We grow green asparagus and can no longer find enough pickers for a short season.
We need a four-wheeled, battery-driven field robot that straddles one bed, drives along it and picks the spears.

1. Volume: 5 robots a year.
2. Our beds are 0.9 m wide at 1.5 m centres. The wheels, and all that turns with them, must stay within the 0.6 m furrows.
3. At the row's end it must reach the next bed on a headland 3 m deep.
4. It must take our stock wheels: 18x9.50-8 tyres on 8 inch rims, with four M12 studs on a 100 mm circle and a 58.4 mm centre hole.
5. It carries 100 kg of tools and crop, does 1.5 m/s on level ground, and climbs and holds a 10 % slope on soft soil.
6. For our trailer, with wheels straight: at most 2.4 m long, 2.0 m wide, 1.4 m high and 400 kg without payload.
7. Standing still, it must reach any spear in an area 0.5 m wide, centred on the bed, and 0.9 m long.
8. Spears are 8 to 20 mm thick. It must cut at 50 mm above wheel level or lower, hold up to 0.5 kg, and lay the spear down beside the picked strip, all within 10 s.
9. With its tool raised it must pass over standing spears 350 mm tall.
10. It runs 12 hours on a charge at a mean 280 W, at 48 V to suit our chargers. No battery may weigh more than 25 kg, since one person changes it in the field.
11. It works outdoors in rain, dust and mud, from 0 to 35 °C.
12. A person always supervises it, and must be able to stop it by hand at every corner (ISO 13850). It may restart only after a deliberate reset.

The designer's answer:

**Loads that the field sets**

1. **Wheel load.** I plan for 367 kg plus 100 kg of payload: 467 × 9.81 = 4,581 N, or 1,145 N a wheel on average. The frame has no suspension, so in a rut two diagonal wheels may carry it all, 2,291 N each. I design each wheel for 2,500 N upward and 1,250 N sideways at the ground.

2. **Drive torque.** The slope takes 10 % of the weight and I allow another 10 % for soft soil: 0.2 × 4,581 / 4 × 0.235 m = 54 N m a wheel.

**Wheels that stay in the furrow**

3. **All four wheels steer ±90°.** The robot leaves the bed, turns its wheels across and drives sideways to the next one. Skid steering loses. Dragging four tyres round at a friction of 0.8 needs 0.8 × 1,145 × 826/1,124 × 0.235 = 158 N m at each wheel, about three times the slope's demand. The yoke's farthest corner sweeps 248 mm about a kingpin 753 mm from the robot's middle. It comes in to 505 mm, and a tyre turned across reaches out to 989 mm, both inside the furrow's 450 to 1,050.

4. **The wheel motor lies across the yoke, above the tyre.** On the axle's line, a 230 mm gearmotor would reach in to 404 mm from the middle, over the bed. A chain in the hollow leg brings the drive down instead. The 500 W motor gives 1.59 N m × 25 × 26/14 = 74 N m before losses; I count on 65, and 130 at peak. At 370°/s the 470 mm tyre runs at 1.5 m/s. The 3.2 N m motor brake holds 149 N m at the wheel.

5. **Axle.** The bearings stand 122 mm apart, and the 6207 reaches into the rim to shorten the overhang. The weakest section is at the hub's keyway: 394 N m / 2.29 cm³ = 172 MPa, which calls for 42CrMo4. The 6207 takes (2,500 × 189.5 + 1,250 × 235) / 122 = 6.3 kN before chain pull, a static safety of about 2. A 224 mm tyre clears the leg by 17 mm; one of the full nominal 241 mm leaves 8.5.

6. **Steering.** A motor straight on top of the kingpin would block the way for the wheel's cable. So the servo hangs in a pod beside the wheel and drives by toothed belt, and the kingpin has a 20 mm bore. Turning a standing tyre takes about 2/3 × 0.8 × 1,145 × 0.1 = 61 N m, and 133 at 2,500 N. The 400 W servo gives 1.27 × 50 × 48/22 = 139 N m before losses; the controller allows 100 continuously and 150 at peak. The 40 mm kingpin sees 804 N m / 5.89 cm³ = 136 MPa. Notches and fatigue aren't in this or in the axle's stress: they must be worked out before release, and the kingpin's sharp bearing shoulder needs a fillet.

**A frame without jigs**

7. **Slotted rails, bolted.** A welded frame would need a jig, and machining of four kingpin seats afterwards; five robots a year don't repay that. Eight side rails and six cross rails, 45 mm square in 6063, run through four corner boxes, and 3 mm panels brace them. Half the payload, midway between wheels 1.652 m apart, gives 500 × 1.652 / 4 = 206 N m. Even if one upper inner rail took it all, a section modulus of about 5.9 cm³ would keep it to 35 MPa. Between the boxes, a 3 mm deck lies on each side's upper rails. It leaves 630 × 290 mm clear for crates and tools, which straps round the rails hold. With 50 kg on only 300 mm of its length, it sees 500 × 249 / 8 / 450 mm³ = 35 MPa.

**Picking over the bed**

8. **A gantry with three straight axes.** An arm hung in the middle of the bay must reach 0.51 m horizontally and 0.6 m down, about 0.8 m, and its shoulder would carry the head all day. The gantry carries it on V-wheels. Moving masses below include a 0.5 kg spear and are estimates to be weighed.

| Axis | Travel | Needed | Rated |
|---|---|---|---|
| Advance, two NEMA 17 | 1,000 mm | 7.5 kg × 5 m/s² + 10 N = 48 N | 60 N |
| Traverse, NEMA 23 | 720 mm | 5.5 kg × 10 m/s² + 10 N = 65 N | 70 N |
| Lift, NEMA 23, rack | 400 mm | 3.5 kg × (9.8 + 10) m/s² = 69 N | 90 N |

   The lift's brake holds 1.5 / 0.011 = 136 N against 34 N of weight. The traverse's short ramps can draw on its 120 N peak.

9. **Grip first, then cut.** One self-locking actuator rocks a bell crank that carries the blade. A sprung finger on the same pivot leads it by 5°, so the blade is about 6 mm short of the spear when the pad touches. The spring presses with about 11 N, an estimate still to be tested. At the blade, 150 N × 45/134 gives 50 N.

**Current, cables and stopping**

10. **Two 24 kg packs.** One pack of the same energy would weigh 48 kg. Together they hold 2 × 48 × 60 = 5,760 Wh. Two of 35 Ah would hold 3,360 Wh, just what twelve hours take, with no reserve for age or cold. Each pack needs 120 Wh/kg and, in its 13.5 litres, 213 Wh per litre, which is well within reach of NMC cells. All drives at peak draw 4 × 42 + 13 = 181 A; the packs give 200 A for 30 s.

11. **A closed cabinet without a fan.** The units sit on a backplane against the aluminium back wall, which sheds their heat. The top is acrylic, so the satellite antenna can stand beneath it.

12. **Cables.** Each wheel's cable passes through its kingpin and twists 90° each way. Feeds to the far end lie in the rails' slots. Three cable chains serve the gantry, each bending in one plane.

13. **Stopping.** A button at each corner opens a two-channel relay, which drops two contactors in series and the controllers' enable lines. The computer stays on. Restart needs the reset button, which stands outside the bay. For the wheels to turn or steer, the supervisor must also keep a hand-held radio switch pressed, with the way in view. Its receiver stands on the cabinet's right rear post, behind the acrylic side, and has its two contacts in the wheel controllers' enable lines, so the gantry can pick while the switch is free. When it is let go or its signal fails, the motor brakes close: 4 × 149 / 0.235 = 2,536 N stops 467 kg from 1.5 m/s in about 0.2 m on firm ground, and the brakes' and the radio's delays come on top.

**Making five a year**

- Rails, ties and posts: sawn profile, tapped where an end takes a screw.
- Panels: laser-cut 5052, except the cabinet's front, top and right side, which are acrylic. Every laser-cut edge is deburred before its piece is fitted, since a raw one can cut whoever takes a panel off. Load plates: laser-cut 6061, with pilot bores milled.
- Bearing housings and hubs: turned 6061, with pilot and bearing seats finished in one chucking.
- Kingpins and axles: turned 42CrMo4, zinc-plated.
- Feet, clamps, guides and jaws: sintered PA12, without moulds.
- Bought: gearmotors, steppers, chains, belts, bearings, wheels and most electrics.

**Assembly and service**

1. Slide the T-nuts into every rail, then stack pods, sills, ties and lower rails.
2. Press both bearing cups into each bare kingpin housing on the bench; once the leg is in, nothing can back them up.
3. Fit housings, controllers and steering drives, then the upper rails.
4. Build each leg on its drive plate, raise it into its housing, and set the locknut from above. Add pulley, belt and wheel.
5. Build the cabinet and the gantry, lay the harness, close the panels, and bolt on the decks.
6. To change a battery, switch off the isolator, then take off the cabinet's front, the pack's leads and its floor screws. The pack rises 225 mm and comes out over the cross rail.
7. The chain's tensioner is set from outside with a hex key, through the hole of one leg screw.

**Check against the brief**

- Furrow: met, 55 mm to spare at the worst angle.
- Headland: met, of the 3 m it needs about 2.12 m, its own length, to turn its wheels across.
- Stock wheels: four M12 studs on 100 mm and a 58 mm spigot fit. The rim's offset, drawn as −10 mm (hub face inboard of the rim's middle), sets the leg's clearance and must be asked of the grower.
- Payload: met in bending if spread over both sides' decks, where it adds at most 35 MPa to a rail that yields at about 170. The frame's twist on two diagonal wheels is still to be worked out.
- Speed: met with 1.52 m/s on the drawn 470 mm tyre, missed with 1.48 on a nominal 457 mm one; the limit must rise from 370°/s toward the 388 that 3,000 rpm allows.
- Slope: met by calculation, 65 N m against 54 to climb, and the brake's 149 against 27 to hold; soil drag to be tested.
- Trailer: met in size, 2.12 m long, 1.77 m wide over screw heads and reset button, and about 1.26 m high over the lift's cable chain (2.4, 2.0 and 1.4 m allowed); the mass, a planned 367 kg, is to be weighed against the 400 kg allowed.
- Reach: met, 1.0 m along for the 0.9 needed, and from −420 to +300 mm across. It lies off centre, so the right side has only 50 mm to spare.
- Cutting height: met, 36 mm at the edge against 50.
- Spear sizes, cutting force and 0.5 kg grip: to be tested.
- Laying down: the jaws can open 170 mm outside the strip on the left, but the model's motion uses the right, only 50 mm outside, and must change; which way the spear then falls is to be tested.
- Picking time: 5.6 s at full speed and about 6.2 s with the ramps above; the camera's time comes on top, to be tested.
- Standing spears: met, 432 mm clear under the blade's screw heads against 350.
- Twelve hours: met when new, 5,760 Wh against 3,360, but not yet shown for old, cold packs. With a fifth lost to age and another to cold, 0.8 × 0.8 × 5,760 = 3,686 Wh remain against 12 × 280 = 3,360 Wh; both losses are to be tested.
- Battery mass: open until the packs are weighed; 24 kg is planned against the 25 kg limit.
- Rain, dust, mud and heat: to be tested, after the cabinet's heat at 35 °C in the sun is worked out. The foam gaskets' screw holes are tight. The corner boxes have no gaskets; they need them, or sealed controllers.
- Stopping: buttons, reset and hold-to-run switch are there; the circuit is to be tested to ISO 13850. There is no bumper or scanner, so the robot depends on its supervisor. Nor does anything keep hands out of the bay while the gantry picks: a guard, or a sensor that stops it, must be added. At 1.5 m/s the buttons alone wouldn't be enough, hence the hold-to-run switch. Before any robot drives in the field, a test must show that the wheels stop when the switch is let go and when its signal fails.
- Also to check: the load on a wheel at the cabinet's end in a rut, which may slightly pass 2,500 N even with 20 kg packs and no decks, while the 24 kg packs and the decks add up to 98 N, so axle, 6207 and kingpin must be reckoned again at the true load; and the camera screws' thread.

design.py (build123d, millimetres) builds the pieces and their assembly, and ends with product, the parts list, where each made piece names the folder of its shop programs. Its other words: bodies: what moves as one, the first standing still; joins: how the copies of a body hold; joints: a tree, each at 0 in the pose drawn; stops: copies that meet at the end of a range; loops: pins that close a linkage; couples: gears, screws, belts and cables; followers: pushed along until they touch; rolls: how it runs on the floor; springs: their two ends; cables: drawn only; order: each copy with the way it comes from, and how far; show: about six seconds of the product at work; along: threaded on before the wire is fixed; carries: the load of its use; yearly: how many are made in a year; spec: the ratings, loads, sizes and flows of such a product; drives: what moves each axis; tools: tool points with their payload. Part 1 of 5:

FILE: design.py
"""Four-wheeled field robot: four steered, driven legs on a chassis of slotted rails, with a battery cabinet and a picking gantry."""
import functools
from math import acos, asin, atan2, cos, degrees, hypot, pi, radians, sin, sqrt, tan

from build123d import *
from build123d import SkipClean


# Chassis. x runs across the bed and y along the row; end A, with the cabinet, lies at -y.
RAIL, SKIN, LOAD_PLATE = 45, 3, 8
SLOT, SLOT_LIP, SLOT_DEPTH, SLOT_CHEEK, RAIL_WALL, RAIL_CORES, RAIL_CORNER = 10, 3, 13.5, 11, 1.8, {45: 10.2, 40: 6.8}, 3
END_THREAD = 28  # M12 in the core of a rail
SIDE_RAIL, CROSS_RAIL = 1800, 1750
HALF_W, HALF_L = CROSS_RAIL / 2 + SKIN, SIDE_RAIL / 2 + RAIL + SKIN
DECK = 805
EDGE, FRAME = SKIN + RAIL / 2, SKIN + RAIL
CLEAR = {3: 3.4, 4: 4.5, 5: 5.5, 6: 6.6, 8: 9, 10: 11, 12: 13.5}
RAIL_PLAY, CUT_PLAY, PILOT_PLAY, SLIP, PRESS, KEY_ROOM, LEAD_IN = 0.5, 0.3, 0.1, 0.04, 0.03, 0.3, 0.5
INSET = SKIN + RAIL_PLAY

# Corner box: a runs outward from its inboard face, u inward from the robot's end, z up from its lid.
BOX_W, BOX_L = 300, 535
FLOOR = -SKIN - 4 * RAIL
BOX_H = LOAD_PLATE - FLOOR
POD_U, POD_H = 390, 400
ROW = [-EDGE - k * RAIL for k in range(5)]
COLUMNS = (EDGE, BOX_W - EDGE)
POD_POSTS = (POD_U + EDGE, BOX_L - EDGE)
POD_LOW, POD_MID = EDGE - POD_H, -290
CROSS_U = {"A": 265, "B": 187}
SECOND, THIRD, LID_INSET = EDGE + RAIL, 140, 83
BAY = HALF_W - BOX_W
STOP_BUTTON, BUTTON_HOLE, BUTTON_STROKE, BUTTON_COLLAR, BARREL_L = (238, ROW[1]), 22.3, 4, 14, 35  # IEC 60947-5-1 panel hole
GLAND_HOLE, BOX_GLANDS = 20.5, [(320, ROW[1]), (355, ROW[1])]  # M20 x 1.5 glands
RESET_AT = (190, ROW[1])  # on the left side of end A, outside the wheels' track
CONTROLLER_AT, CONTROLLER_W, CONTROLLER_L, CONTROLLER_H, CONTROLLER_PLUGS = (150, 255), 120, 90, 28, 6

# Steering
KING_A, KING_U, YOKE_GAP, STEER_RANGE = 175, 122, 11, 90
KING_D, KING_BORE, KING_SEAL_D, KING_NOSE_D = 40, 20, 50, 38
KING_FLANGE_D, KING_FLANGE_T, KING_PCD, KING_BOLTS, KING_PILOT = 98, 9, 76, 8, 6
DOWEL_D, DOWEL_L, DOWEL_R, COUNTERSINK = 8, 20, 40, 18  # ISO 2338 pin, ISO 10642 M8 head
TAPER_D, TAPER_W, TAPER_SPAN, KING_SEAL_W, KING_RING = 68, 19, 75, 8, 9  # bearing 32008
KING_SHOULDER = YOKE_GAP + KING_RING
KING_NUT = KING_SHOULDER + TAPER_SPAN + TAPER_W + KING_RING
KING_NOSE, KING_NOSE_L = KING_NUT + 11, 38
KING_KEY = (10, 8, 36, 5)  # DIN 6885 B: width, height, length, depth in the shaft
BARREL_D, BARREL_WAIST, BARREL_H, NIPPLE_ANGLE = 80, 61, KING_NUT - YOKE_GAP, 150
BARREL_FLANGE_D, BARREL_FLANGE_T, BARREL_PCD = 116, 12, 99
PUCK_D, PUCK_H, PUCK_R = 24, 8, 70
PUCK_ANGLE = STEER_RANGE + 2 + 2 * degrees(asin(PUCK_D / 2 / PUCK_R))
STEER_TEETH, STEER_PITCH, STEER_CENTRES = (48, 22), 8, 306.2  # belt 896-8M
STEER_BELT_W, STEER_PULLEY_W, STEER_BELT_Z, STEER_U = 21, 27, -33, KING_U + STEER_CENTRES
STEER_RADII = [n * STEER_PITCH / pi / 2 - 0.7 for n in STEER_TEETH]
HAT_T, HAT_BEND, HAT_H, HAT_CROWN, HAT_SPAN, HAT_L, TAKE_UP = 5, 5, 37, 200, 286, 90, 6
APRON_W, APRON_H, APRON_U, DRAW_ROD_L, ROD_WASHER = 176, 32, -HAT_L / 2 - HAT_BEND - HAT_T, 140, 1.6
WHEEL_CABLE_D, WHEEL_CABLE_U, WHEEL_CABLE_Z, GUIDE_FOOT = 10, -70, -9, 4  # u from the steering motor
BEND = 3.2  # a cable's least bend radius, in diameters
GEAR_FLANGE, GEAR_SPIGOT, GEAR_PCD, GEAR_SHAFT, GEAR_KEY_TOP = 80, 70, 90, 20, 12.5  # 80 mm gearbox face
MOTOR_PLUG, PLUG_OUT, SENSOR_L = 170, 22, 45
PULLEY_MIDDLES, PULLEY_SCREWS = (STEER_BELT_Z + BOX_H + YOKE_GAP - KING_NOSE, 23), (8, 20, 9.5)

# Leg: a as on the box, u and z from the axle.
TYRE_D, TYRE_W, KNOB_H, KNOB_ROWS, KNOB_PITCH = 470, 224, 7, 48, 30
TREAD_R, TREAD_ANGLE, KNOB = 170, 36, (19, 22)
RIM_D, RIM_W, RIM_LIP, RIM_WELL, RIM_T, DISC_T, VALVE_Z = 203, 178, 13, 18, 2.5, 4, 52  # 8 x 7 inch rim
AXLE_Z, WHEEL_A = TYRE_D / 2, 185
YOKE_L, LEG_R, DRIVE_PLATE = 290, 114, 8
YOKE_PLATE, YOKE_LIP = 12, 9  # between the ties and over them
YOKE_TOP = DECK - BOX_H - YOKE_GAP - AXLE_Z
LEG_POST = YOKE_TOP - YOKE_LIP - 2 * RAIL
YOKE_LOW, YOKE_BACK = LEG_POST - SKIN, YOKE_L - LEG_R
YOKE_ROWS = (LEG_POST + RAIL / 2, LEG_POST + 1.5 * RAIL)
YOKE_TIES = (EDGE - LEG_R, YOKE_BACK - EDGE)
SLANT = degrees(atan2(YOKE_BACK, YOKE_LOW) - asin(LEG_R / hypot(YOKE_BACK, YOKE_LOW)))
SLANT_L = round(sqrt(YOKE_BACK**2 + YOKE_LOW**2 - LEG_R**2)) - 1
FOOT_WALL, FOOT_BOSS, FOOT_INSERT, FOOT_SPREAD, DRAIN = 4, 19, 9, 42, 8
CHAIN_PITCH, CHAIN_ROLLER, CHAIN_TEETH, CHAIN_CENTRES, TOOTH_W, LINK_H = 12.7, 8.5, (26, 14), 316.5, 7, 12  # ISO 08B
CHAIN_RADII = [CHAIN_PITCH / 2 / sin(pi / n) for n in CHAIN_TEETH]
MOTOR_Z = LEG_POST + RAIL - 1
MOTOR_U = sqrt(CHAIN_CENTRES**2 - MOTOR_Z**2)
SPROCKET_A, SPROCKET_L = 21, 30
SHOE_T, SHOE_R, SHOE_ARM_T, SHOE_EYE_D, SEAT_DEPTH = 18, 50, 12, 26, 2
SHOE_NOSE, SHOE_SEAT, SHOE_CREST, SHOE_ARM = -26, -10, 10, 90  # up the slanted post from the tensioner's screw
TENSIONER_SCREW_L, NUT_PLATE, SHOE_SPACER_D, SHOE_SPACER_L = 45, (30, 96), 16, 35
AXLE_D, AXLE_COLLAR, BEARING_D, BEARING_W = 25, 32, 52, 15  # bearing 6205, inboard
JOURNAL_D, JOURNAL_COLLAR, WHEEL_BEARING_D, WHEEL_BEARING_W = 35, 42, 72, 17  # bearing 6207, inside the rim
SEAL_D, SEAL_W, SEAL_RING, SHIM, WHEEL_SEAL_D, WHEEL_SEAL_W = 42, 4, 6, 1, 62, 7
CAP_D, CAP_FLANGE_D, CAP_FLANGE_T, CAP_PCD, CAP_H = 60, 98, 6, 80, 17
TRUMPET_D, TRUMPET_FLANGE_D, TRUMPET_FLANGE_T, TRUMPET_PCD, TRUMPET_H = 84, 128, 12, 108, 80  # the wheel bearing's housing
AXLE_NUT = SKIN - BEARING_W - SEAL_RING
AXLE_END, AXLE_SHOULDER, NOSE_D, AXLE_FILLET = AXLE_NUT - 11, 126, 30, 1
SLEEVE_A = SPROCKET_A + SPROCKET_L + SHIM
AXLE_KEY, HUB_KEY = (10, 8, 28, 5), (8, 7, 50, 4)  # DIN 6885 B and A
HUB_A, HUB_L, HUB_D, HUB_FLANGE_D, HUB_FLANGE_T, HUB_FACE, STUD_PCD = 140, 60, 58, 128, 12, 35, 100  # 4 x 100 wheel fitting
AXLE_TIP, AXLE_TAP, HUB_WASHER = HUB_A + HUB_L - 1, 29, 4
DISC_FACE = HUB_A + HUB_FACE - WHEEL_A
SPROCKET_KEY_A, HUB_KEY_A = SPROCKET_A + SPROCKET_L / 2, HUB_A + HUB_L / 2

# Cabinet: x from the middle, u from end A, z from the ground.
CAB_W, CAB_TOP = 730, 1240
CAB_D, CAB_LOW = CROSS_U["A"] + EDGE, DECK + FLOOR - SKIN
GASKET, GASKET_FREE, SLOT_PLUG = 1, 1.5, 12
CAB_BACK, CAB_EAVES = CAB_D + GASKET, CAB_TOP - SKIN - GASKET
CAB_X, CAB_ROW = CAB_W / 2 - EDGE, CAB_EAVES - RAIL / 2
CAB_US = (EDGE, CROSS_U["A"])
CAB_SIDE_ROWS, ACRYLIC_PLAY = (815, 985), 1
LEVEL = [DECK + z for z in ROW]
# Nothing overhangs the packs: with the front off, each rises 225 and comes out over the cross rail.
BATTERY, BATTERY_X, BATTERY_U = (300, 150, 300), 153, 126
BATTERY_POLES, BATTERY_FEET = [(-30, 50), (30, 50)], (120, 55)
HANGER_X, HANGER_U, HANGER_W = 230, CROSS_U["A"] - RAIL / 2, 90
RADIO, RADIO_AT = (70, 40, 30), (CAB_X, CROSS_U["A"] - RAIL / 2, 990)  # on the right rear post, beside the acrylic
BACKPLANE_W, BACKPLANE_H, BACKPLANE_T, BACKPLANE_Z = 620, 380, 6, 1000
BACKPLANE_FACE = CAB_BACK - SKIN - BACKPLANE_T
UNITS = {  # x, z from the backplane's middle, width, height, depth, fittings
    "Computer": (168, 122, 170, 110, 60, dict(fins=12, plugs=7)), "Satellite receiver": (15, 145, 70, 55, 24, dict(plugs=2)),
    "Router": (-88, 145, 70, 70, 26, dict(plugs=2)), "Gantry controller": (210, -50, 150, 95, 36, dict(fins=10, plugs=7)),
    "Converter 12 V": (-190, -145, 70, 45, 30, dict(fins=5, plugs=2)), "Converter 24 V": (62, -115, 100, 45, 36, dict(fins=7, plugs=2)),
    "Contactor": (-266, 110, 55, 70, 50, dict(studs=2, plugs=2)), "Main fuse": (-255, 5, 70, 30, 20, dict(studs=2)),
    "Plus bus bar": (-210, -45, 160, 22, 16, dict(studs=6)), "Minus bus bar": (-210, -90, 160, 22, 16, dict(studs=6)),
    "Fuse block": (-150, 5, 70, 22, 16, dict(studs=4)), "Safety relay": (-58, -110, 70, 80, 42, dict(plugs=2))}
CONTACTOR_PITCH = 84  # the second contactor stands beside the first
EAR, EAR_T, STUD_L, SOCKET_L, PLUG_Z = 14, 3, 12, 5, 12
BOARD, BOARD_AT, BOARD_INSET, BOARD_SPACER = (160, 100, 1.6), (-10, -10), 5, 10
BOARD_PLUGS = {"relay": (-46, -40), "stop left": (-12, -40), "stop right": (10, -40), "reset": (28, -40), "supply": (52, -40),
               "link left": (-52, -20), "link right": (-22, -20), "link gantry": (8, -20), "radio": (60, -20),
               "contactors": (-48, 40), "light": (-10, 40), "computer": (36, 40)}
GLAND_Z = 788
GLAND_XS = {"feed": 250, "bus": 210, "loom": 110, "camera": 70, "right stepper": 30, "far end": -10, "left stepper": -90}
CAB_GLANDS = [(x, GLAND_Z) for x in (*GLAND_XS.values(), -GLAND_XS["bus"], -GLAND_XS["feed"])]
ISOLATOR_AT, CHARGE_AT, CAMERA_AT = (110, 1060), (110, 900), (0, 1150)  # the first two on the left side
ISOLATOR, ISOLATOR_BOSS, ISOLATOR_HOLES, ISOLATOR_DEPTH, ISOLATOR_STUDS = 72, 58, 56, 28, 14
CAMERA_HOLES, CAMERA_DIP, CAMERA_OUT = 45, 58, 20
ANTENNA_Z, ANTENNA_STUD, ANTENNA_PLATE = CAB_EAVES - RAIL, 12, 100

# Gantry
POST, POST_L, POST_TOP, POST_YS = 40, 620, 1235, (-385, 290)
GUSSET, GUSSET_W, GUSSET_T = 40, 38, 5
VEE, VEE_CORE, VEE_THREAD = 20, 4.2, 14  # 20 x 40 V-slot rail
PLATE, CARRIAGE_GAP = 5, 4
ROLLER_D, ROLLER_W, ROLLER_SPACER = 24, 10, 9
ROLLER_OFF = VEE + 10.45
ECCENTRIC, ECCENTRIC_HOLE, WASHER, LARGE_WASHER, MAGNET_D = 0.8, 7.2, 1, 1.2, 10
GUIDE_X, GUIDE_Z, GUIDE_Y, GUIDE_L = BAY + SKIN - POST - VEE / 2, 665, -572, 1280
GUIDE_FACE = GUIDE_X - VEE / 2
END_YS = (-640, 720)
END_L, BEAM_L = 2 * (GUIDE_FACE - PLATE), 2 * (GUIDE_FACE - CARRIAGE_GAP - PLATE)
BEAM_Y, BEAM_Z, LIFT_X = -325, 745, 160
CARRIAGE_Y = BEAM_Y + VEE / 2 + CARRIAGE_GAP
UPRIGHT_Y, UPRIGHT_Z, UPRIGHT_L = CARRIAGE_Y + PLATE + CARRIAGE_GAP + VEE / 2, 622, 600
ADVANCE, TRAVERSE, LIFT = (-115, 885), (-545, 175), (-400, 0)
TRUCK_HALF, TRUCK_ROLLERS, CARRIAGE_HALF, CARRIAGE_ROLLERS = 50, 35, 66, 56
LIFT_ROLLERS, CARRIAGE_STEP = (-100, 32), 50  # from the beam's middle
GT2_R, GT2_W, GT2_T, BELT_OFF = 9.3, 9, 1.4, 11  # 30 teeth
ADVANCE_PULLEYS, ADVANCE_BELT_Z, IDLER_SLOT = (-598, 685), GUIDE_Z + VEE / 2, 20
TRAVERSE_PULLEYS, TRAVERSE_BELT_Z = (459, -482), 688
NEMA = {17: (42, 31, 22, 5, 3), 23: (57, 47.14, 38.1, 8, 5)}  # face, hole square, pilot, shaft, screw
SHAFT_L, NEMA_FLANGE, ADVANCE_SPACER, TRAVERSE_SPACER = {17: 24, 23: 21}, 5, 30, 6
CLAMP, CLAMP_HOLES, CLAMP_DROP = (36, 34, 17), 10, 20
BUFFER_D, BUFFER_H, BUFFER_STUD, SHAFT_FLAT = 20, 30, 10, 0.5
STOP_BLOCK, STOP_SCREWS, BUFFER_OFF = (40, 20, 25), 6, VEE / 2 + CARRIAGE_GAP + PLATE / 2
LIFT_STOP, STOP_REACH = (36, sum(LIFT_ROLLERS) / 2), STOP_BLOCK[2] / 2 + BUFFER_H
EAR_Z, STRIKER_Z = [BEAM_Z - UPRIGHT_Z + z - end for z, end in zip((LIFT_STOP[1] - STOP_REACH, LIFT_STOP[1] + STOP_REACH), LIFT[::-1])]
MODULE, PINION_TEETH, PINION_W, PINION_HUB_D, PINION_HUB_L, PINION_SCREW, BACKLASH = 1, 22, 12, 18, 27, 13, 0.1
PINION_GAP = 3  # from the motor's face
RACK, RACK_TEETH, RACK_BACK, RACK_HOLES = 15, 134, -5, (40, 210, 380)
RACK_L = RACK_TEETH * pi * MODULE
PINION_AT = (RACK_BACK - RACK + MODULE - PINION_TEETH * MODULE / 2, 72)
TRAY, TRAY_T, TRAY_X, TRAY_SPACER = 30, 3, 470, 17
TRAY_Z = GUIDE_Z - VEE - TRAY_SPACER
LOOM_W, LOOM_H, LOOM_ROOM, LOOM_PITCH, LOOM_R, LOOM_END = 27, 22, (20, 15), 20, 28, 15  # cable chain 15 x 20
LOOM_Z, LOOM_Y = LOOM_H / 2, -32
ADVANCE_LOOP, TRAVERSE_LOOP, LIFT_LOOP = 250, -218, 1250
LYING_LINKS = {"Advance": 13, "Traverse": 18, "Lift": 7}  # those that the bend never reaches
TRAY_ANCHOR, BEAM_ANCHOR, CARRIAGE_ANCHOR, LIFT_ANCHOR = -150, 280, 20, 580  # ends of the cable chains
BEAM_TRAY, BEAM_TRAY_XS, BRACKET_SCREWS, SHELF_T = 40, (-480, 300), [(30, 62), (VEE / 2, 120)], 8
STEPPER_L, STEPPER_PLUG = {"Advance": 68, "Traverse": 76, "Lift": 116}, 10
SWITCH_L, ADVANCE_HOME, TRAVERSE_HOME, LIFT_HOME = 24, BEAM_Y + ADVANCE[0] - 30, LIFT_X + TRAVERSE[1] + 45, 90
LIGHT_BAR, LIGHT_X, LIGHT_SCREWS = (950, 20, 25), -35, 440
ROW_CAMERA_X, SADDLE_H, SADDLE_SCREWS = -30, 18, 43
ROW_CAMERA_L, ROW_CAMERA_DIP, SADDLE_GRIP, REAR_CAMERA = 26, 20, 12, (0, EDGE, LEVEL[3] + RAIL / 2)

# Head: x from the upright's middle, y from its rear face, z from its lower end
ACTUATOR, ACTUATOR_X, ACTUATOR_Y, ACTUATOR_Z, ACTUATOR_L, CLIP_Z = 22, VEE / 2, 20, 18, 195, 143
GRIP_STROKE, PIVOT, BUSH_D, BUSH_L, LEVER_GAP = 25, (-35, -52), 8, 6.3, 1.1
CRANK = ACTUATOR_X - PIVOT[0]
JAW_SWING, CUT_SWING = 2 * degrees(atan2(GRIP_STROKE / 2, CRANK)), 5  # the blade goes on by CUT_SWING after the pads have met
FINGER_SWING = JAW_SWING - CUT_SWING
JAW, JAW_HOLES, JAW_Z, PAD, SPEAR_Y = (14, 40, 80), 7.5, -110, (45, 40, 10), 55  # from the pivot, shut
MOVING_JAW, FINGER_EDGE = (-PAD[2] - JAW[0] / 2, JAW_Z), -8
FIXED_JAW = (PIVOT[0] - MOVING_JAW[0], PIVOT[1] + JAW_Z)
HOLDER, HOLDER_AT, BLADE, BLADE_HOLES, BLADE_BEVEL = (14, 30, 64), (-61, -119), (74, 40, 1), 10, 20
SPRING_WIRE, SPRING_D, SPRING_TURNS, SPRING_Y, POST_NECK, FINGER_POST, HEAD_POST = 1.4, 12, 24, -14, 3.2, (-8, -40), (27, -94)

X, Y, Z = Vector(1, 0, 0), Vector(0, 1, 0), Vector(0, 0, 1)
ON_BASE = (Align.CENTER, Align.CENTER, Align.MIN)
ROW_VIEW = -Y.rotate(Axis.X, ROW_CAMERA_DIP)


def polar(r, angle, about=(0, 0)):
    return (about[0] + r * cos(radians(angle)), about[1] + r * sin(radians(angle)))


def swung(point, angle, about=(0, 0)):
    """A point of the finger or the lever, when that has opened by angle."""
    return polar(hypot(*point), degrees(atan2(point[1], point[0])) - angle, about)


def bolt_circle(d, count, start=0, about=(0, 0)):
    return [polar(d / 2, start + 360 * k / count, about) for k in range(count)]


def grid(xs, ys):
    return [(x, y) for x in xs for y in ys]


def both(half, middle=0):
    return (middle - half, middle + half)


def spaced(first, last, count):
    return [first + (last - first) * k / (count - 1) for k in range(count)]


def oblong(x0, y0, x1, y1):
    return [(x0, y0), (x1, y0), (x1, y1), (x0, y1)]


def on_slant(inset, rise):
    """A place on the leg, measured in from its slanted edge and up along it."""
    return polar(rise, 90 - SLANT, polar(LEG_R - inset, -SLANT))


# Screw patterns, shared by each panel and the screws that hold it
LID_SCREWS = grid(COLUMNS, spaced(EDGE, BOX_L - EDGE, 4)) + grid((LID_INSET, BOX_W - LID_INSET), (EDGE, BOX_L - EDGE))
END_SCREWS = grid(COLUMNS, (ROW[0], ROW[2], ROW[3])) + grid([BOX_W / 2], (ROW[0], ROW[3])) + [(SECOND, ROW[3])]
SIDE_SCREWS = {end: grid((SECOND, u, *POD_POSTS), [ROW[0]]) + grid(sorted({SECOND, THIRD, CROSS_U["B"], u, *POD_POSTS}), [ROW[2]])
               + grid((SECOND, CROSS_U["A"], POD_POSTS[0]), [ROW[3]]) + grid(POD_POSTS, (ROW[4], POD_LOW)) for end, u in CROSS_U.items()}
BOX_TIES = [(POD_POSTS[1], ROW[3]), (EDGE, ROW[2]), (POD_POSTS[1], ROW[1])]
POD_BACK_SCREWS = grid((SECOND, BOX_W - SECOND), [ROW[0]]) + grid(COLUMNS, (ROW[1], ROW[3], ROW[4], POD_LOW))
POD_FRONT_SCREWS = grid(COLUMNS, (ROW[4], POD_MID, POD_LOW))
FLOOR_SCREWS = grid(COLUMNS, spaced(SECOND, POD_U - EDGE, 3)) + grid((LID_INSET, BOX_W - LID_INSET), [EDGE])
BARREL_SCREWS = bolt_circle(BARREL_PCD, 6, 0, (KING_A, KING_U))
FLOOR_PUCKS = [polar(PUCK_R, angle, (KING_A, KING_U)) for angle in both(PUCK_ANGLE, 90)]
SENSOR_AT = (KING_A, KING_U + PUCK_R)
CONTROLLER_SCREWS = grid(both((CONTROLLER_W + EAR) / 2, CONTROLLER_AT[0]), [CONTROLLER_AT[1]])
HAT_SCREWS = grid(both(BOX_W / 2 - EDGE), both(26))
RAIL_ACCESS = grid([0], [z for _, u in HAT_SCREWS[:2] for z in both(HALF_L - STEER_U - u, SIDE_RAIL / 2)])
DRAW_RODS = grid(both(50, KING_A), [ROW[1]])
HAT_FOOT = ROW[2] + RAIL / 2
APRON_HOLES = [(a - BOX_W / 2, z - HAT_FOOT) for a, z in DRAW_RODS]
GUIDE_SCREWS = grid(both(13), [-40])
GEAR_SCREWS = bolt_circle(GEAR_PCD, 4, 45)
DRIVE_SCREWS = bolt_circle(GEAR_PCD, 4, 45, (MOTOR_U, MOTOR_Z))
YOKE_END_SCREWS = grid(YOKE_TIES, YOKE_ROWS)
YOKE_FACE_SCREWS = grid((EDGE, *spaced(SECOND, BOX_W - EDGE, 3)), YOKE_ROWS)
YOKE_TOP_SCREWS = grid(spaced(*COLUMNS, 4), YOKE_TIES)
YOKE_UNDER_SCREWS = grid((LID_INSET, BOX_W - EDGE), YOKE_TIES)
KING_HOLES = bolt_circle(KING_PCD, KING_BOLTS, 180 / KING_BOLTS)
KING_SCREWS = [(KING_A + a, u) for a, u in KING_HOLES]
UPRIGHT_RISES, SLANT_RISES = spaced(RAIL / 2, 207.5, 3), spaced(RAIL / 2, 242.5, 3)
LEG_SCREWS = grid([YOKE_TIES[0]], UPRIGHT_RISES) + [on_slant(EDGE, rise) for rise in SLANT_RISES]
WHEEL_SIDE_RISES = (RAIL / 2, 1.5 * RAIL, UPRIGHT_RISES[2], SLANT_RISES[2])  # no head stands beside the tyre's bulge
WHEEL_SIDE_SCREWS = grid([YOKE_TIES[0]], WHEEL_SIDE_RISES) + [on_slant(EDGE, rise) for rise in WHEEL_SIDE_RISES]
FOOT_ANGLES = [270 - SLANT / 2 + k * FOOT_SPREAD for k in (-1, 0, 1)]
FOOT_SCREWS = [polar(LEG_R - EDGE, angle) for angle in FOOT_ANGLES]
CAP_SCREWS, TRUMPET_SCREWS = bolt_circle(CAP_PCD, 3, 270), bolt_circle(TRUMPET_PCD, 6)
CHAIN_ANGLE = degrees(atan2(MOTOR_Z, MOTOR_U))
CHAIN_WRAP = degrees(acos((CHAIN_RADII[0] - CHAIN_RADII[1]) / CHAIN_CENTRES))
TENSIONER_RISE, NUT_PLATE_SCREWS = SLANT_RISES[1], grid([0], both(38))
SHOE_LEAN = radians(SLANT + CHAIN_ANGLE - CHAIN_WRAP)  # between the slanted post and the chain's rear strand
SHOE_BACK = LEG_R + SHOE_R - SHOE_T - (CHAIN_RADII[0] + LINK_H / 2 + SHOE_R - (TENSIONER_RISE + SHOE_CREST) * sin(SHOE_LEAN)) / cos(SHOE_LEAN)
SHOE_EYE = (SHOE_ARM, SHOE_T - SHOE_ARM_T / 2)
SHOE_PIVOT = on_slant(SHOE_BACK + SHOE_EYE[1], TENSIONER_RISE + SHOE_ARM)
BRACKET_BOLTS = grid((YOKE_TIES[0] + RAIL, YOKE_TIES[1] - RAIL), YOKE_ROWS)
CROP_END = HALF_L - BOX_L - 1
CROP_SCREWS = grid(COLUMNS, (-320, 0, 380))
CAB_XS = (-CAB_X, 0, CAB_X)
CAB_FRONT_SCREWS = grid(CAB_XS, (LEVEL[3], LEVEL[0], CAB_ROW))
CAB_BACK_SCREWS = grid(CAB_XS, (LEVEL[3], LEVEL[1], CAB_ROW))
CAB_SIDE_SCREWS = grid(CAB_US, CAB_SIDE_ROWS) + grid([CAB_D / 2], (LEVEL[3], CAB_ROW))
CAB_TOP_SCREWS = grid(CAB_XS, CAB_US)
CAB_FLOOR_SCREWS = grid(spaced(-CAB_X, CAB_X, 4), CAB_US) + grid(both(CAB_X), both(60, CAB_D / 2))
BATTERY_HOLES = grid(*map(both, BATTERY_FEET))
BATTERY_SCREWS = [(middle + x, BATTERY_U + u) for middle in both(BATTERY_X) for x, u in BATTERY_HOLES]
HANGER_SCREWS = grid(both(RAIL / 2), both(RAIL))
BACKPLANE_SCREWS = grid(spaced(-291, 291, 4), (-175, -20, 128))
UNIT_PLACES = [(name, x + step, z) for name, (x, z, *_) in UNITS.items() for step in ((0, CONTACTOR_PITCH) if name == "Contactor" else (0,))]
UNIT_SCREWS = [(x, z) for name, middle, z in UNIT_PLACES for x in both((UNITS[name][2] + EAR) / 2, middle)]
BOARD_HOLES = grid(both(BOARD[0] / 2 - BOARD_INSET), both(BOARD[1] / 2 - BOARD_INSET))
BOARD_SCREWS = [(BOARD_AT[0] + x, BOARD_AT[1] + z) for x, z in BOARD_HOLES]
ISOLATOR_SCREWS = grid(*[both(ISOLATOR_HOLES / 2, k) for k in ISOLATOR_AT])
ANTENNA_SCREWS = grid(both(30), CAB_US)
HOOD_HOLES = grid(both(8), [33])
CAMERA_SCREWS = [(CAMERA_AT[0] + x, CAMERA_AT[1] + z) for x, z in HOOD_HOLES]
VEE_SLOTS = both(VEE / 2)
MOTOR_PLATE_SCREWS = grid((GUIDE_Y + 17, GUIDE_Y + 42), VEE_SLOTS)
IDLER_PLATE_SCREWS = grid([645], VEE_SLOTS) + [(695, VEE_SLOTS[0])]
TRUCK_CLAMP_Z = ADVANCE_BELT_Z - GUIDE_Z - GT2_R - GT2_T / 2 - CLAMP_DROP
CARRIAGE_CLAMP_Z = TRAVERSE_BELT_Z - BEAM_Z - GT2_R - GT2_T / 2 - CLAMP_DROP
TRUCK_WHEELS = [grid(both(TRUCK_ROLLERS), [z]) for z in (ROLLER_OFF, -ROLLER_OFF)]  # the fixed pair, then the pair on eccentrics
CARRIAGE_WHEELS = [grid(both(CARRIAGE_ROLLERS), [z]) for z in (ROLLER_OFF, -ROLLER_OFF)]
LIFT_WHEELS = [grid([x], LIFT_ROLLERS) for x in both(ROLLER_OFF)]
TRUCK_MAGNET = (ADVANCE_HOME - BEAM_Y - ADVANCE[0], VEE / 2)
CARRIAGE_MAGNETS = [(TRAVERSE_HOME - LIFT_X - TRAVERSE[1], VEE / 2), (ACTUATOR_X, UPRIGHT_Z + LIFT_HOME - BEAM_Z)]
HEAD_SCREWS = grid(VEE_SLOTS, (13, 53))
LIFT_STOP_SCREWS = grid([LIFT_STOP[0]], both(STOP_SCREWS, LIFT_STOP[1]))
STRIKER_SCREWS = grid([VEE / 2], (STRIKER_Z + 7, STRIKER_Z + 21))
SPRING_ENDS = (swung(FINGER_POST, FINGER_SWING, PIVOT), HEAD_POST)
LIFTING_PIN = swung((FINGER_EDGE + 5 / 2, -72), -CUT_SWING)

# Sawn profiles: width, depth, length, tapped ends
BARS = {
    "Side rail": (RAIL, RAIL, SIDE_RAIL, 0), "Cross rail": (RAIL, RAIL, CROSS_RAIL, 2), "Tie": (RAIL, RAIL, BOX_W - 2 * SKIN, 2),
    "Lid tie": (RAIL, RAIL, BOX_W - 2 * FRAME - RAIL_PLAY, 0), "Sill": (RAIL, RAIL, BOX_L - 2 * FRAME - RAIL_PLAY, 0),
    "Pod post": (RAIL, RAIL, POD_H + FLOOR - SKIN, 2), "Leg post": (RAIL, RAIL, LEG_POST, 0),
    "Cabinet rail": (RAIL, RAIL, CAB_W - 2 * SKIN, 2), "Cabinet tie": (RAIL, RAIL, CAB_D - 2 * FRAME, 0),
    "Cabinet front post": (RAIL, RAIL, CAB_ROW - LEVEL[0] - RAIL, 0), "Cabinet rear post": (RAIL, RAIL, CAB_ROW - LEVEL[1] - RAIL, 0),
    "Gantry post": (POST, POST, POST_L, 0), "Guide rail": (2 * VEE, VEE, GUIDE_L, 0), "Gantry end rail": (2 * VEE, VEE, END_L, 2),
    "Beam": (2 * VEE, VEE, BEAM_L, 2), "Lift upright": (2 * VEE, VEE, UPRIGHT_L, 0)}
GUIDE_HOLES = grid([0], [y - GUIDE_Y for y in POST_YS])  # between the slots, where the head bears on both webs
TRAY_L = END_YS[1] - END_YS[0] + VEE
TRAY_HOLES = grid([14], [y - END_YS[0] + VEE / 2 for y in (*END_YS, TRAY_ANCHOR)])
BEAM_TRAY_SCREWS, BEAM_TRAY_Z = spaced(BEAM_TRAY_XS[0] + 40, BEAM_TRAY_XS[1] - 50, 3), -LOOM_R - LOOM_Z - TRAY_T


# ---------------------------------------------------------------- features that several pieces share
def flat_plate(outline, thickness, *holes, windows=(), corner=0):
    """A flat piece about its middle plane. outline: corners, or a sketch; each of holes: (diameter, centres)."""
    with BuildPart() as plate:
        with BuildSketch() as shape:
            if isinstance(outline, Sketch):
                add(outline)
            else:
                add(polygon(outline))
            if corner:
                fillet(shape.vertices(), corner)
            for window in windows:
                add(polygon(window), mode=Mode.SUBTRACT)
            for d, centres in holes:
                with Locations(*centres):
                    Circle(d / 2, mode=Mode.SUBTRACT)
        extrude(shape.sketch.moved(Pos(0, 0, -thickness / 2)), thickness, dir=Z)
    return plate.part


def polygon(corners):
    """A sketch through corners (x, y), or (x, y, radius) where one is rounded."""
    points = [c[:2] for c in corners]
    if sum(p[0] * q[1] - q[0] * p[1] for p, q in zip(points, points[1:] + points[:1])) < 0:
        points.reverse()
    with BuildSketch() as shape:
        Polygon(*points, align=None)
        for x, y, radius in (c for c in corners if len(c) == 3):
            fillet(shape.vertices().sort_by_distance((x, y, 0))[0], radius)
    return shape.sketch


def turned(profile):
    """A body of revolution about z, through corners (radius, z)."""
    with BuildPart() as body:
        revolve(Plane.XZ * polygon(profile), Axis.Z)
    return body.part


def sleeve(bore, outside, length, start=0):
    return turned(oblong(bore / 2, start, outside / 2, start + length))


def block(x0, y0, z0, x1, y1, z1, corner=0):
    with BuildPart() as body:
        extrude(Plane.XY.offset(z0) * polygon([(*p, corner) if corner else p for p in oblong(x0, y0, x1, y1)]), z1 - z0)
    return body.part


def pins(d, centres, start, end, plane=Plane.XY):
    """Round pins square to a plane: added they are bosses, taken away they are holes."""
    with BuildPart() as body:
        with BuildSketch(plane.offset(start)):
            with Locations(*centres):
                Circle(d / 2)
        extrude(amount=end - start)
    return body.part


def key_seat(key, shaft_d, middle):
    """The room of a parallel key on the +x side of a shaft along z."""
    width, height, length, depth = key
    with BuildPart() as seat:
        with BuildSketch(Plane.YZ.offset(shaft_d / 2 - depth)):
            with Locations((0, middle)):
                SlotOverall(length, width, rotation=90)
        extrude(amount=height)
    return seat.part


def long_seat(key):
    """The seat of a square-ended key, longer than the key by its round ends."""
    width, height, length, depth = key
    return width, height, length + width, depth


def make_square_key(key, shaft_d):
    width, _, length, depth = key
    return block(shaft_d / 2 - depth, -width / 2, -length / 2, key_top(key, shaft_d), width / 2, length / 2)


def key_top(key, shaft_d):
    return shaft_d / 2 - key[3] + key[1]


def slot_section(half, web=2.6):
    """The T-slot in the +y face of a square profile."""
    room, core = half - SLOT_CHEEK, half - SLOT_DEPTH
    side = [(SLOT / 2, half), (SLOT / 2, half - SLOT_LIP), (room, half - SLOT_LIP), (room, room + web), (core - web, core)]
    return polygon(side + [(-x, y) for x, y in reversed(side)])


@functools.cache
def rail_section(width, depth):
    """A square profile with four 10 mm T-slots, or the 20 x 40 V-slot profile."""
    half = depth / 2
    with BuildSketch() as section:
        if width == depth:
            room, slot = half - SLOT_CHEEK, slot_section(half)
            void = polygon(oblong(room + RAIL_WALL, room + RAIL_WALL, half - RAIL_WALL, half - RAIL_WALL))
            RectangleRounded(width, depth, RAIL_CORNER)
            Circle(RAIL_CORES[width] / 2, mode=Mode.SUBTRACT)
            with PolarLocations(0, 4):
                add(slot, mode=Mode.SUBTRACT)
                add(void, mode=Mode.SUBTRACT)
        else:
            side = [(4.6, half), (3.1, half - 1.5), (3.1, half - 1.8), (5.5, half - 1.8), (5.5, half - 2.8), (2.2, half - 6.1)]
            slot = polygon(side + [(-x, y) for x, y in reversed(side)])
            RectangleRounded(width, depth, 1.5)
            with Locations(*[Location((x, 0), angle) for x in VEE_SLOTS for angle in (0, 180, -90 if x > 0 else 90)]):
                add(slot, mode=Mode.SUBTRACT)
            with Locations(*grid(VEE_SLOTS, [0])):
                Circle(VEE_CORE / 2, mode=Mode.SUBTRACT)
            side = [(2.7, 8.2), (2.7, 7), (6.1, 2), (6.1, -2), (2.7, -7), (2.7, -8.2)]
            add(polygon(side + [(-x, y) for x, y in reversed(side)]), mode=Mode.SUBTRACT)
    return section.sketch


def end_threads(name):
    """Size, depth and centres of the threads in a profile's ends."""
    return (12, END_THREAD, [(0, 0)]) if BARS[name][0] == BARS[name][1] else (5, VEE_THREAD, grid(VEE_SLOTS, [0]))


def sawn_profile(name):
    width, depth, length, tapped = BARS[name]
    with BuildPart() as bar:
        extrude(rail_section(width, depth), length)
        if tapped:
            d, deep, centres = end_threads(name)
            for start in (0, length - deep):
                add(pins(d, centres, start, start + deep), mode=Mode.SUBTRACT)
    return bar.part


# ---------------------------------------------------------------- chassis and corner boxes
def make_side_rail():
    """Through its cross holes a driver reaches the steering bracket's screws"""
    with BuildPart() as rail:
        add(sawn_profile("Side rail"))
        add(pins(CLEAR[8], RAIL_ACCESS, -RAIL, RAIL, Plane.XZ), mode=Mode.SUBTRACT)
    return rail.part


def make_cross_rail():
    return sawn_profile("Cross rail")


def make_tie():
    return sawn_profile("Tie")


def make_lid_tie():
    return sawn_profile("Lid tie")


def make_sill():
    return sawn_profile("Sill")


def make_pod_post():
    return sawn_profile("Pod post")


def rail_window(x, z, play=RAIL_PLAY):
    half = RAIL / 2 + play
    return oblong(x - half, z - half, x + half, z + half)


SIDE_OUTLINE = [(SKIN, -SKIN), (SKIN, -BOX_H), (POD_U, -BOX_H), (POD_U, -POD_H), (BOX_L, -POD_H), (BOX_L, -SKIN)]


def outer_panel(end, *holes):
    rail_ends = [(EDGE, ROW[0]), (EDGE, ROW[3]), (CROSS_U[end], ROW[1])]
    return flat_plate(SIDE_OUTLINE, SKIN, (CLEAR[8], SIDE_SCREWS[end]), (CLEAR[12], BOX_TIES + rail_ends), *holes)


def inner_panel(end, *holes):
    windows = [rail_window(EDGE, ROW[0]), oblong(0, -BOX_H, FRAME + RAIL_PLAY, FLOOR + RAIL + RAIL_PLAY), rail_window(CROSS_U[end], ROW[1])]
    return flat_plate(SIDE_OUTLINE, SKIN, (CLEAR[8], SIDE_SCREWS[end]), (CLEAR[12], BOX_TIES), *holes, windows=windows)


def make_outer_panel_a():
    return outer_panel("A")


def make_reset_panel():
    return outer_panel("A", (BUTTON_HOLE, [RESET_AT]))


def make_outer_panel_b():
    return outer_panel("B")


def make_inner_panel_a():
    return inner_panel("A", (GLAND_HOLE, BOX_GLANDS))


def make_inner_panel_b():
    return inner_panel("B")


def make_end_panel_a():
    """With a stop button's hole; end B takes the same panel."""
    return flat_plate(oblong(0, -BOX_H, BOX_W, -SKIN), SKIN, (CLEAR[8], END_SCREWS), (BUTTON_HOLE, [STOP_BUTTON]))


def make_box_lid():
    return flat_plate(oblong(0, 0, BOX_W, BOX_L), SKIN, (CLEAR[8], LID_SCREWS), corner=1)


def make_crop_deck():
    """Lies on the upper side rails between two box lids, and leaves room for the gantry posts' brackets"""
    (low, high), inner, half = POST_YS, SKIN + GUSSET + 2, GUSSET_W / 2 + 2
    windows = [oblong(0, -CROP_END - 1, inner, low + half), oblong(0, high - half, inner, high + half)]
    return flat_plate(oblong(SKIN + 1, -CROP_END, BOX_W - SKIN, CROP_END), SKIN, (CLEAR[8], CROP_SCREWS), windows=windows)


def make_pod_back():
    windows = [rail_window(a, z) for a, z in grid(COLUMNS, (ROW[0], ROW[2]))]
    return flat_plate(oblong(SKIN, -POD_H, BOX_W - SKIN, -SKIN), SKIN, (CLEAR[8], POD_BACK_SCREWS), windows=windows)


def make_pod_front():
    return flat_plate(oblong(SKIN, -POD_H, BOX_W - SKIN, FLOOR - RAIL_PLAY), SKIN, (CLEAR[8], POD_FRONT_SCREWS))


def make_pod_base():
    drain = (DRAIN, [(BOX_W / 2, sum(POD_POSTS) / 2)])
    return flat_plate(oblong(INSET, POD_U + INSET, BOX_W - INSET, BOX_L - INSET), SKIN, (CLEAR[12], grid(COLUMNS, POD_POSTS)), drain)


def make_box_floor():
    """Carries the kingpin housing, the steering stops and the controller, whose heat it spreads"""
    return flat_plate(oblong(INSET, INSET, BOX_W - INSET, POD_U - RAIL_PLAY), LOAD_PLATE, (CLEAR[8], FLOOR_SCREWS), (BARREL_D, [(KING_A, KING_U)]),
                      (8, BARREL_SCREWS + FLOOR_PUCKS), (12, [SENSOR_AT]), (4, CONTROLLER_SCREWS), corner=2)


# ---------------------------------------------------------------- steering
def kingpin_housing_profile():
    """Outside from the foot up, and bore from the foot up, as (radius, z)."""
    body, flange, seat, waist, c = (BARREL_D - PILOT_PLAY) / 2, BARREL_FLANGE_D / 2, (TAPER_D - PRESS) / 2, BARREL_WAIST / 2, LEAD_IN
    top, lower, upper = LOAD_PLATE + BARREL_FLANGE_T, KING_RING + TAPER_W, BARREL_H - KING_RING - TAPER_W
    outside = [(body - c, 0), (body, c), (body, LOAD_PLATE), (flange - c, LOAD_PLATE), (flange, LOAD_PLATE + c), (flange, top - c), (flange - c, top),
               (body, top), (body, BARREL_H - c), (body - c, BARREL_H)]
    bore = [(seat + c, 0), (seat, c), (seat, lower), (waist, lower), (waist, upper), (seat, upper), (seat, BARREL_H - c), (seat + c, BARREL_H)]
    return outside, bore


def lathe_body(outside, bore):
    return turned(outside + bore[::-1])


def make_kingpin_housing():
    with BuildPart() as housing:
        add(lathe_body(*kingpin_housing_profile()))
        with Locations(*bolt_circle(BARREL_PCD, 6, -NIPPLE_ANGLE)):
            Hole(CLEAR[8] / 2)
        add(pins(6, [(0, BARREL_H / 2)], 0, BARREL_D, Plane.YZ), mode=Mode.SUBTRACT)  # M6 for the grease nipple
    return housing.part


def kingpin_profile():
    pilot, flange, seal, seat, nose, c = (KING_D - PILOT_PLAY) / 2, KING_FLANGE_D / 2, KING_SEAL_D / 2, KING_D / 2, (KING_NOSE_D - SLIP) / 2, LEAD_IN
    top = KING_NOSE + KING_NOSE_L
    outside = [(pilot - c, -KING_PILOT), (pilot, c - KING_PILOT), (pilot, 0), (flange - c, 0), (flange, c), (flange, KING_FLANGE_T - c), (flange - c, KING_FLANGE_T),
               (seal, KING_FLANGE_T), (seal, KING_SHOULDER - 1), (seal - c, KING_SHOULDER), (seat, KING_SHOULDER), (seat, KING_NOSE - 1),
               (nose, KING_NOSE), (nose, top - c), (nose - c, top)]
    bore = [(KING_BORE / 2 + 1, -KING_PILOT), (KING_BORE / 2, 1 - KING_PILOT), (KING_BORE / 2, top - 1), (KING_BORE / 2 + 1, top)]
    return outside, bore


def make_kingpin():
    """Hollow for the drive cable; M40 x 1.5 under the pulley seat takes a KM8 locknut"""
    with BuildPart() as kingpin:
        add(lathe_body(*kingpin_profile()))
        add(key_seat(long_seat(KING_KEY), KING_NOSE_D, KING_NOSE + KING_NOSE_L / 2), mode=Mode.SUBTRACT)
        with Locations(*KING_HOLES):
            Hole(8 / 2)
        with Locations((DOWEL_R, 0)):
            Hole(DOWEL_D / 2)
    return kingpin.part


def ring_profile(bore, outside, length, c=0.3):
    r, big = bore / 2, outside / 2
    return [(big - c, 0), (big, c), (big, length - c), (big - c, length)], [(r + c, 0), (r, c), (r, length - c), (r + c, length)] if bore else [(0, 0), (0, length)]


def make_kingpin_ring():
    """Under the locknut, it carries the upper seal's lip"""
    return lathe_body(*ring_profile(KING_D + PILOT_PLAY, KING_SEAL_D, KING_RING))


def make_steering_stop():
    with BuildPart() as puck:
        add(lathe_body(*ring_profile(0, PUCK_D, PUCK_H)))
        with Locations((0, 0, PUCK_H)):
            CounterSinkHole(CLEAR[8] / 2, COUNTERSINK / 2, counter_sink_angle=90)
    return puck.part


def bracket_slots(outward=0):
    """The slots in the steering bracket's feet."""
    with BuildSketch() as slots:
        with Locations(*[(x + (outward if x > 0 else -outward), y) for x, y in HAT_SCREWS]):
            SlotCenterToCenter(2 * TAKE_UP, CLEAR[8], rotation=90)
    return slots.sketch


def make_steering_bracket():
    """A steel hat section on the lower side rails. Two draw rods pull its apron away from the kingpin to tension the belt"""
    inner, outer, web, under = HAT_BEND, HAT_BEND + HAT_T, HAT_CROWN / 2, HAT_H - HAT_T
    side = [(web - HAT_T, under, inner), (web - HAT_T, 0, outer), (HAT_SPAN / 2, 0), (HAT_SPAN / 2, HAT_T), (web, HAT_T, inner), (web, HAT_H, outer)]
    apron = [(0, HAT_H), (APRON_U, HAT_H, outer), (APRON_U, HAT_H - APRON_H), (APRON_U + HAT_T, HAT_H - APRON_H), (APRON_U + HAT_T, under, inner), (0, under)]
    with BuildPart() as bracket:
        extrude(Plane.XZ * polygon(side + [(-p[0], *p[1:]) for p in reversed(side)]), HAT_L / 2, both=True)
        extrude(Plane.YZ * polygon(apron), APRON_W / 2, both=True)
        extrude(bracket_slots(), HAT_T, mode=Mode.SUBTRACT)
        add(pins(CLEAR[8], APRON_HOLES, 0, -APRON_U, Plane.XZ), mode=Mode.SUBTRACT)
        with Locations((KING_A - BOX_W / 2, 0)):
            Hole((GEAR_SPIGOT + CUT_PLAY) / 2)
            with Locations(*GEAR_SCREWS):
                Hole(CLEAR[6] / 2)
            with Locations(*GUIDE_SCREWS):
                Hole(4 / 2)
    return bracket.part


def make_cable_guide():
    """A trough that carries the wheel's cable up between the belt's strands and over the kingpin pulley"""
    half, crown, tip = WHEEL_CABLE_D / 2 + 0.2, HAT_FOOT + HAT_H, BEND * WHEEL_CABLE_D + TAKE_UP - STEER_CENTRES
    top, under, front, back = WHEEL_CABLE_Z + 4, WHEEL_CABLE_Z - 8, WHEEL_CABLE_U - 10, APRON_U - 5
    side = [(APRON_U, crown - 25), (APRON_U, top, 35), (tip, top), (tip, under), (tip + 40, under), (front - 30, under - 8), (front, crown), (front, crown - 25)]
    trough = [(back, HAT_FOOT), (back, 0), (tip, 0), (tip, WHEEL_CABLE_Z - half), (WHEEL_CABLE_U - half, WHEEL_CABLE_Z - half, 27), (WHEEL_CABLE_U - half, HAT_FOOT)]
    with BuildPart() as guide:
        extrude(Plane.YZ * polygon(side), half + 2.5, both=True)
        extrude(Plane.YZ * polygon(trough), half, both=True, mode=Mode.SUBTRACT)
        add(block(-19, back, crown, 19, -GEAR_SPIGOT / 2, crown + GUIDE_FOOT, corner=3))
        add(pins(CLEAR[4], GUIDE_SCREWS, crown, crown + GUIDE_FOOT), mode=Mode.SUBTRACT)
    return guide.part


def make_mirrored_steering_bracket():
    with BuildPart() as bracket:
        add(make_steering_bracket())
        mirror(about=Plane.YZ, mode=Mode.REPLACE)
    return bracket.part


# ---------------------------------------------------------------- yoke, leg and axle
def make_leg_post():
    """The chain tensioner's screw lies in its cross hole"""
    with BuildPart() as post:
        add(sawn_profile("Leg post"))
        add(pins(CLEAR[8], [(0, TENSIONER_RISE)], -RAIL, RAIL, Plane.XZ), mode=Mode.SUBTRACT)
    return post.part


def leg_outline(*top):
    """The round foot, the slanted edge, the given corners from back to front, and the upright edge."""
    with BuildSketch() as shape:
        with BuildLine():
            ThreePointArc((-LEG_R, 0), (0, -LEG_R), on_slant(0, 0))
            Polyline(on_slant(0, 0), (YOKE_BACK, YOKE_LOW), *top, (-LEG_R, 0))
        make_face()
    return shape.sketch


def make_leg_plate():
    return flat_plate(leg_outline((YOKE_BACK, YOKE_TOP), (-LEG_R, YOKE_TOP)), SKIN,
                      (CLEAR[8], LEG_SCREWS + FOOT_SCREWS + CAP_SCREWS), (CLEAR[12], YOKE_END_SCREWS), (CAP_D + PILOT_PLAY, [(0, 0)]))


def make_drive_plate():
    """The leg's wheel side; its tongue is bracketed to the yoke's four ties and carries the gearmotor"""
    front, back, top = FRAME + 1 - LEG_R, YOKE_BACK - FRAME - 1, YOKE_TOP - YOKE_PLATE - RAIL_PLAY
    outline = leg_outline((back, YOKE_LOW), (back, top), (front, top), (front, YOKE_LOW), (-LEG_R, YOKE_LOW))
    return flat_plate(outline, DRIVE_PLATE, (CLEAR[8], WHEEL_SIDE_SCREWS + FOOT_SCREWS + TRUMPET_SCREWS + BRACKET_BOLTS), (TRUMPET_D, [(0, 0)]),
                      (GEAR_SPIGOT, [(MOTOR_U, MOTOR_Z)]), (CLEAR[6], DRIVE_SCREWS), (8, [SHOE_PIVOT]))


def make_leg_foot():
    """Closes the leg's round end between the two plates; the screws of both go into heat-set inserts."""
    with BuildPart() as foot:
        with BuildSketch():
            with BuildLine():
                outer, inner = [CenterArc((0, 0), r, 180, 180 - SLANT) for r in (LEG_R, LEG_R - FOOT_WALL)]
                for end in (0, 1):
                    Line(outer @ end, inner @ end)
            make_face()
            with Locations(*FOOT_SCREWS):
                Circle(FOOT_BOSS / 2)
            with Locations(*[Location(polar(LEG_R - EDGE / 2 - 1, angle), angle) for angle in FOOT_ANGLES]):
                Rectangle(EDGE, 1.5 * FOOT_WALL)
        extrude(amount=RAIL / 2, both=True)
        with Locations(*FOOT_SCREWS):
            Hole(FOOT_INSERT / 2)
        add(pins(DRAIN, [(0, 0)], LEG_R - 2 * FOOT_WALL, LEG_R, Plane.XZ), mode=Mode.SUBTRACT)
    return foot.part

def make_leg_strip():
    return flat_plate(oblong(INSET, 0, FRAME - RAIL_PLAY, SLANT_L), SKIN, (CLEAR[8], grid([EDGE], SLANT_RISES)))


def make_yoke_front():
    leg = FRAME - RAIL_PLAY
    outline = [(INSET, 0), (leg, 0), (leg, YOKE_LOW), (BOX_W - INSET, YOKE_LOW), (BOX_W - INSET, YOKE_TOP), (INSET, YOKE_TOP)]
    return flat_plate(outline, SKIN, (CLEAR[8], YOKE_FACE_SCREWS + grid([EDGE], UPRIGHT_RISES)))


def make_yoke_back():
    return flat_plate(oblong(INSET, YOKE_LOW, BOX_W - INSET, YOKE_TOP), SKIN, (CLEAR[8], YOKE_FACE_SCREWS))


def make_yoke_side():
    return flat_plate(oblong(-LEG_R, YOKE_LOW, YOKE_BACK, YOKE_TOP), SKIN, (CLEAR[12], YOKE_END_SCREWS), corner=1)


def make_yoke_bottom():
    return flat_plate(oblong(FRAME + DRIVE_PLATE + RAIL_PLAY, INSET - LEG_R, BOX_W - INSET, YOKE_BACK - INSET), SKIN, (CLEAR[8], YOKE_UNDER_SCREWS))


def make_yoke_top():
    """Thick where it takes the kingpin's moment, and rebated where it lies on the ties. A dowel carries the steering torque"""
    with BuildPart() as top:
        add(flat_plate(oblong(INSET, INSET - LEG_R, BOX_W - INSET, YOKE_BACK - INSET), YOKE_PLATE, (CLEAR[8], YOKE_TOP_SCREWS),
                       (KING_D, [(KING_A, 0)]), (DOWEL_D, [(KING_A + DOWEL_R, 0)]), (8, [(KING_A, PUCK_R)]), corner=2))
        with Locations(*[(BOX_W / 2, u, -YOKE_PLATE / 2) for u in YOKE_TIES]):
            Box(BOX_W, RAIL + 2 * RAIL_PLAY, YOKE_PLATE - YOKE_LIP, align=ON_BASE, mode=Mode.SUBTRACT)
        with Locations(*[Plane((a, u, -YOKE_PLATE / 2), z_dir=-Z) for a, u in KING_SCREWS]):
            CounterSinkHole(CLEAR[8] / 2, COUNTERSINK / 2, counter_sink_angle=90)
    return top.part


def make_mirrored_yoke_top():
    with BuildPart() as top:
        add(make_yoke_top())
        mirror(about=Plane.YZ, mode=Mode.REPLACE)
    return top.part


def axle_housing_profile():
    pilot, body, flange, seat, seal, c = (CAP_D - PILOT_PLAY) / 2, CAP_D / 2, CAP_FLANGE_D / 2, (BEARING_D - PRESS) / 2, SEAL_D / 2, LEAD_IN
    shoulder = BEARING_W - SKIN
    outside = [(pilot - c, -SKIN), (pilot, c - SKIN), (pilot, 0), (flange - c, 0), (flange, c), (flange, CAP_FLANGE_T - c), (flange - c, CAP_FLANGE_T),
               (body, CAP_FLANGE_T), (body, CAP_H - 3), (body - 3, CAP_H)]
    return outside, [(seat + c, -SKIN), (seat, c - SKIN), (seat, shoulder), (seal, shoulder), (seal, CAP_H - c), (seal + c, CAP_H)]


def make_axle_housing():
    with BuildPart() as housing:
        add(lathe_body(*axle_housing_profile()))
        with Locations(*bolt_circle(CAP_PCD, 3)):
            Hole(CLEAR[8] / 2)
    return housing.part


def wheel_housing_profile():
    pilot, body, flange, seat, seal, c = (TRUMPET_D - PILOT_PLAY) / 2, TRUMPET_D / 2, TRUMPET_FLANGE_D / 2, (WHEEL_BEARING_D - PRESS) / 2, WHEEL_SEAL_D / 2, LEAD_IN
    start, shoulder, free = -DRIVE_PLATE, AXLE_SHOULDER - FRAME - DRIVE_PLATE, WHEEL_BEARING_D / 2 + LEAD_IN
    outside = [(pilot - c, start), (pilot, start + c), (pilot, 0), (flange - c, 0), (flange, c), (flange, TRUMPET_FLANGE_T - c), (flange - c, TRUMPET_FLANGE_T),
               (body, TRUMPET_FLANGE_T, 3), (body, TRUMPET_H - 3), (body - 3, TRUMPET_H)]
    bore = [(free + c, start), (free, start + c), (free, shoulder - WHEEL_BEARING_W - 2), (seat, shoulder - WHEEL_BEARING_W), (seat, shoulder), (seal, shoulder),
            (seal, TRUMPET_H - c), (seal + c, TRUMPET_H)]
    return outside, bore


def make_wheel_bearing_housing():
    """Reaches into the rim, to bring the larger bearing near the tyre's middle"""
    with BuildPart() as housing:
        add(lathe_body(*wheel_housing_profile()))
        with Locations(*TRUMPET_SCREWS):
            Hole(8 / 2)
    return housing.part


def axle_profile():
    seat, journal, collar, nose, step, c = AXLE_D / 2, JOURNAL_D / 2, JOURNAL_COLLAR / 2, (NOSE_D - SLIP) / 2, SPROCKET_A + 1, LEAD_IN
    outside = [(seat - 1, AXLE_END), (seat, AXLE_END + 1), (seat, step, AXLE_FILLET), (journal - c, step), (journal, step + c),
               (journal, AXLE_SHOULDER, AXLE_FILLET), (collar - c, AXLE_SHOULDER), (collar, AXLE_SHOULDER + c),
               (collar, HUB_A - c), (collar - c, HUB_A), (nose, HUB_A, AXLE_FILLET), (nose, AXLE_TIP - 1), (nose - 1, AXLE_TIP)]
    return outside, [(0, AXLE_END), (0, AXLE_TIP)]


def make_axle():
    """M25 x 1.5 at the inboard end takes a KM5 locknut; M12 in the other end holds the hub."""
    with BuildPart() as axle:
        add(lathe_body(*axle_profile()))
        add(key_seat(long_seat(AXLE_KEY), JOURNAL_D, SPROCKET_KEY_A), mode=Mode.SUBTRACT)
        add(key_seat(HUB_KEY, NOSE_D, HUB_KEY_A), mode=Mode.SUBTRACT)
        add(pins(12, [(0, 0)], AXLE_TIP - AXLE_TAP, AXLE_TIP), mode=Mode.SUBTRACT)
        add(pins(10.2, [(0, 0)], AXLE_TIP - AXLE_TAP - 6, AXLE_TIP), mode=Mode.SUBTRACT)
    return axle.part


def axle_spacer_profile():
    length = SPROCKET_A - SKIN
    (wide, bore), (narrow, _) = [ring_profile(AXLE_D + PILOT_PLAY, d, length) for d in (JOURNAL_COLLAR, AXLE_COLLAR)]
    return wide[:2] + [(JOURNAL_COLLAR / 2, length - 8), (AXLE_COLLAR / 2, length - 3)] + narrow[2:], bore


def make_axle_spacer():
    """From the sprocket's face down to the inboard bearing's inner ring"""
    return lathe_body(*axle_spacer_profile())


def make_axle_sleeve():
    """Shims beside it, chosen at assembly, match the inner rings' span to the housings'"""
    return lathe_body(*ring_profile(JOURNAL_D + PILOT_PLAY, JOURNAL_COLLAR, AXLE_SHOULDER - WHEEL_BEARING_W - SLEEVE_A))
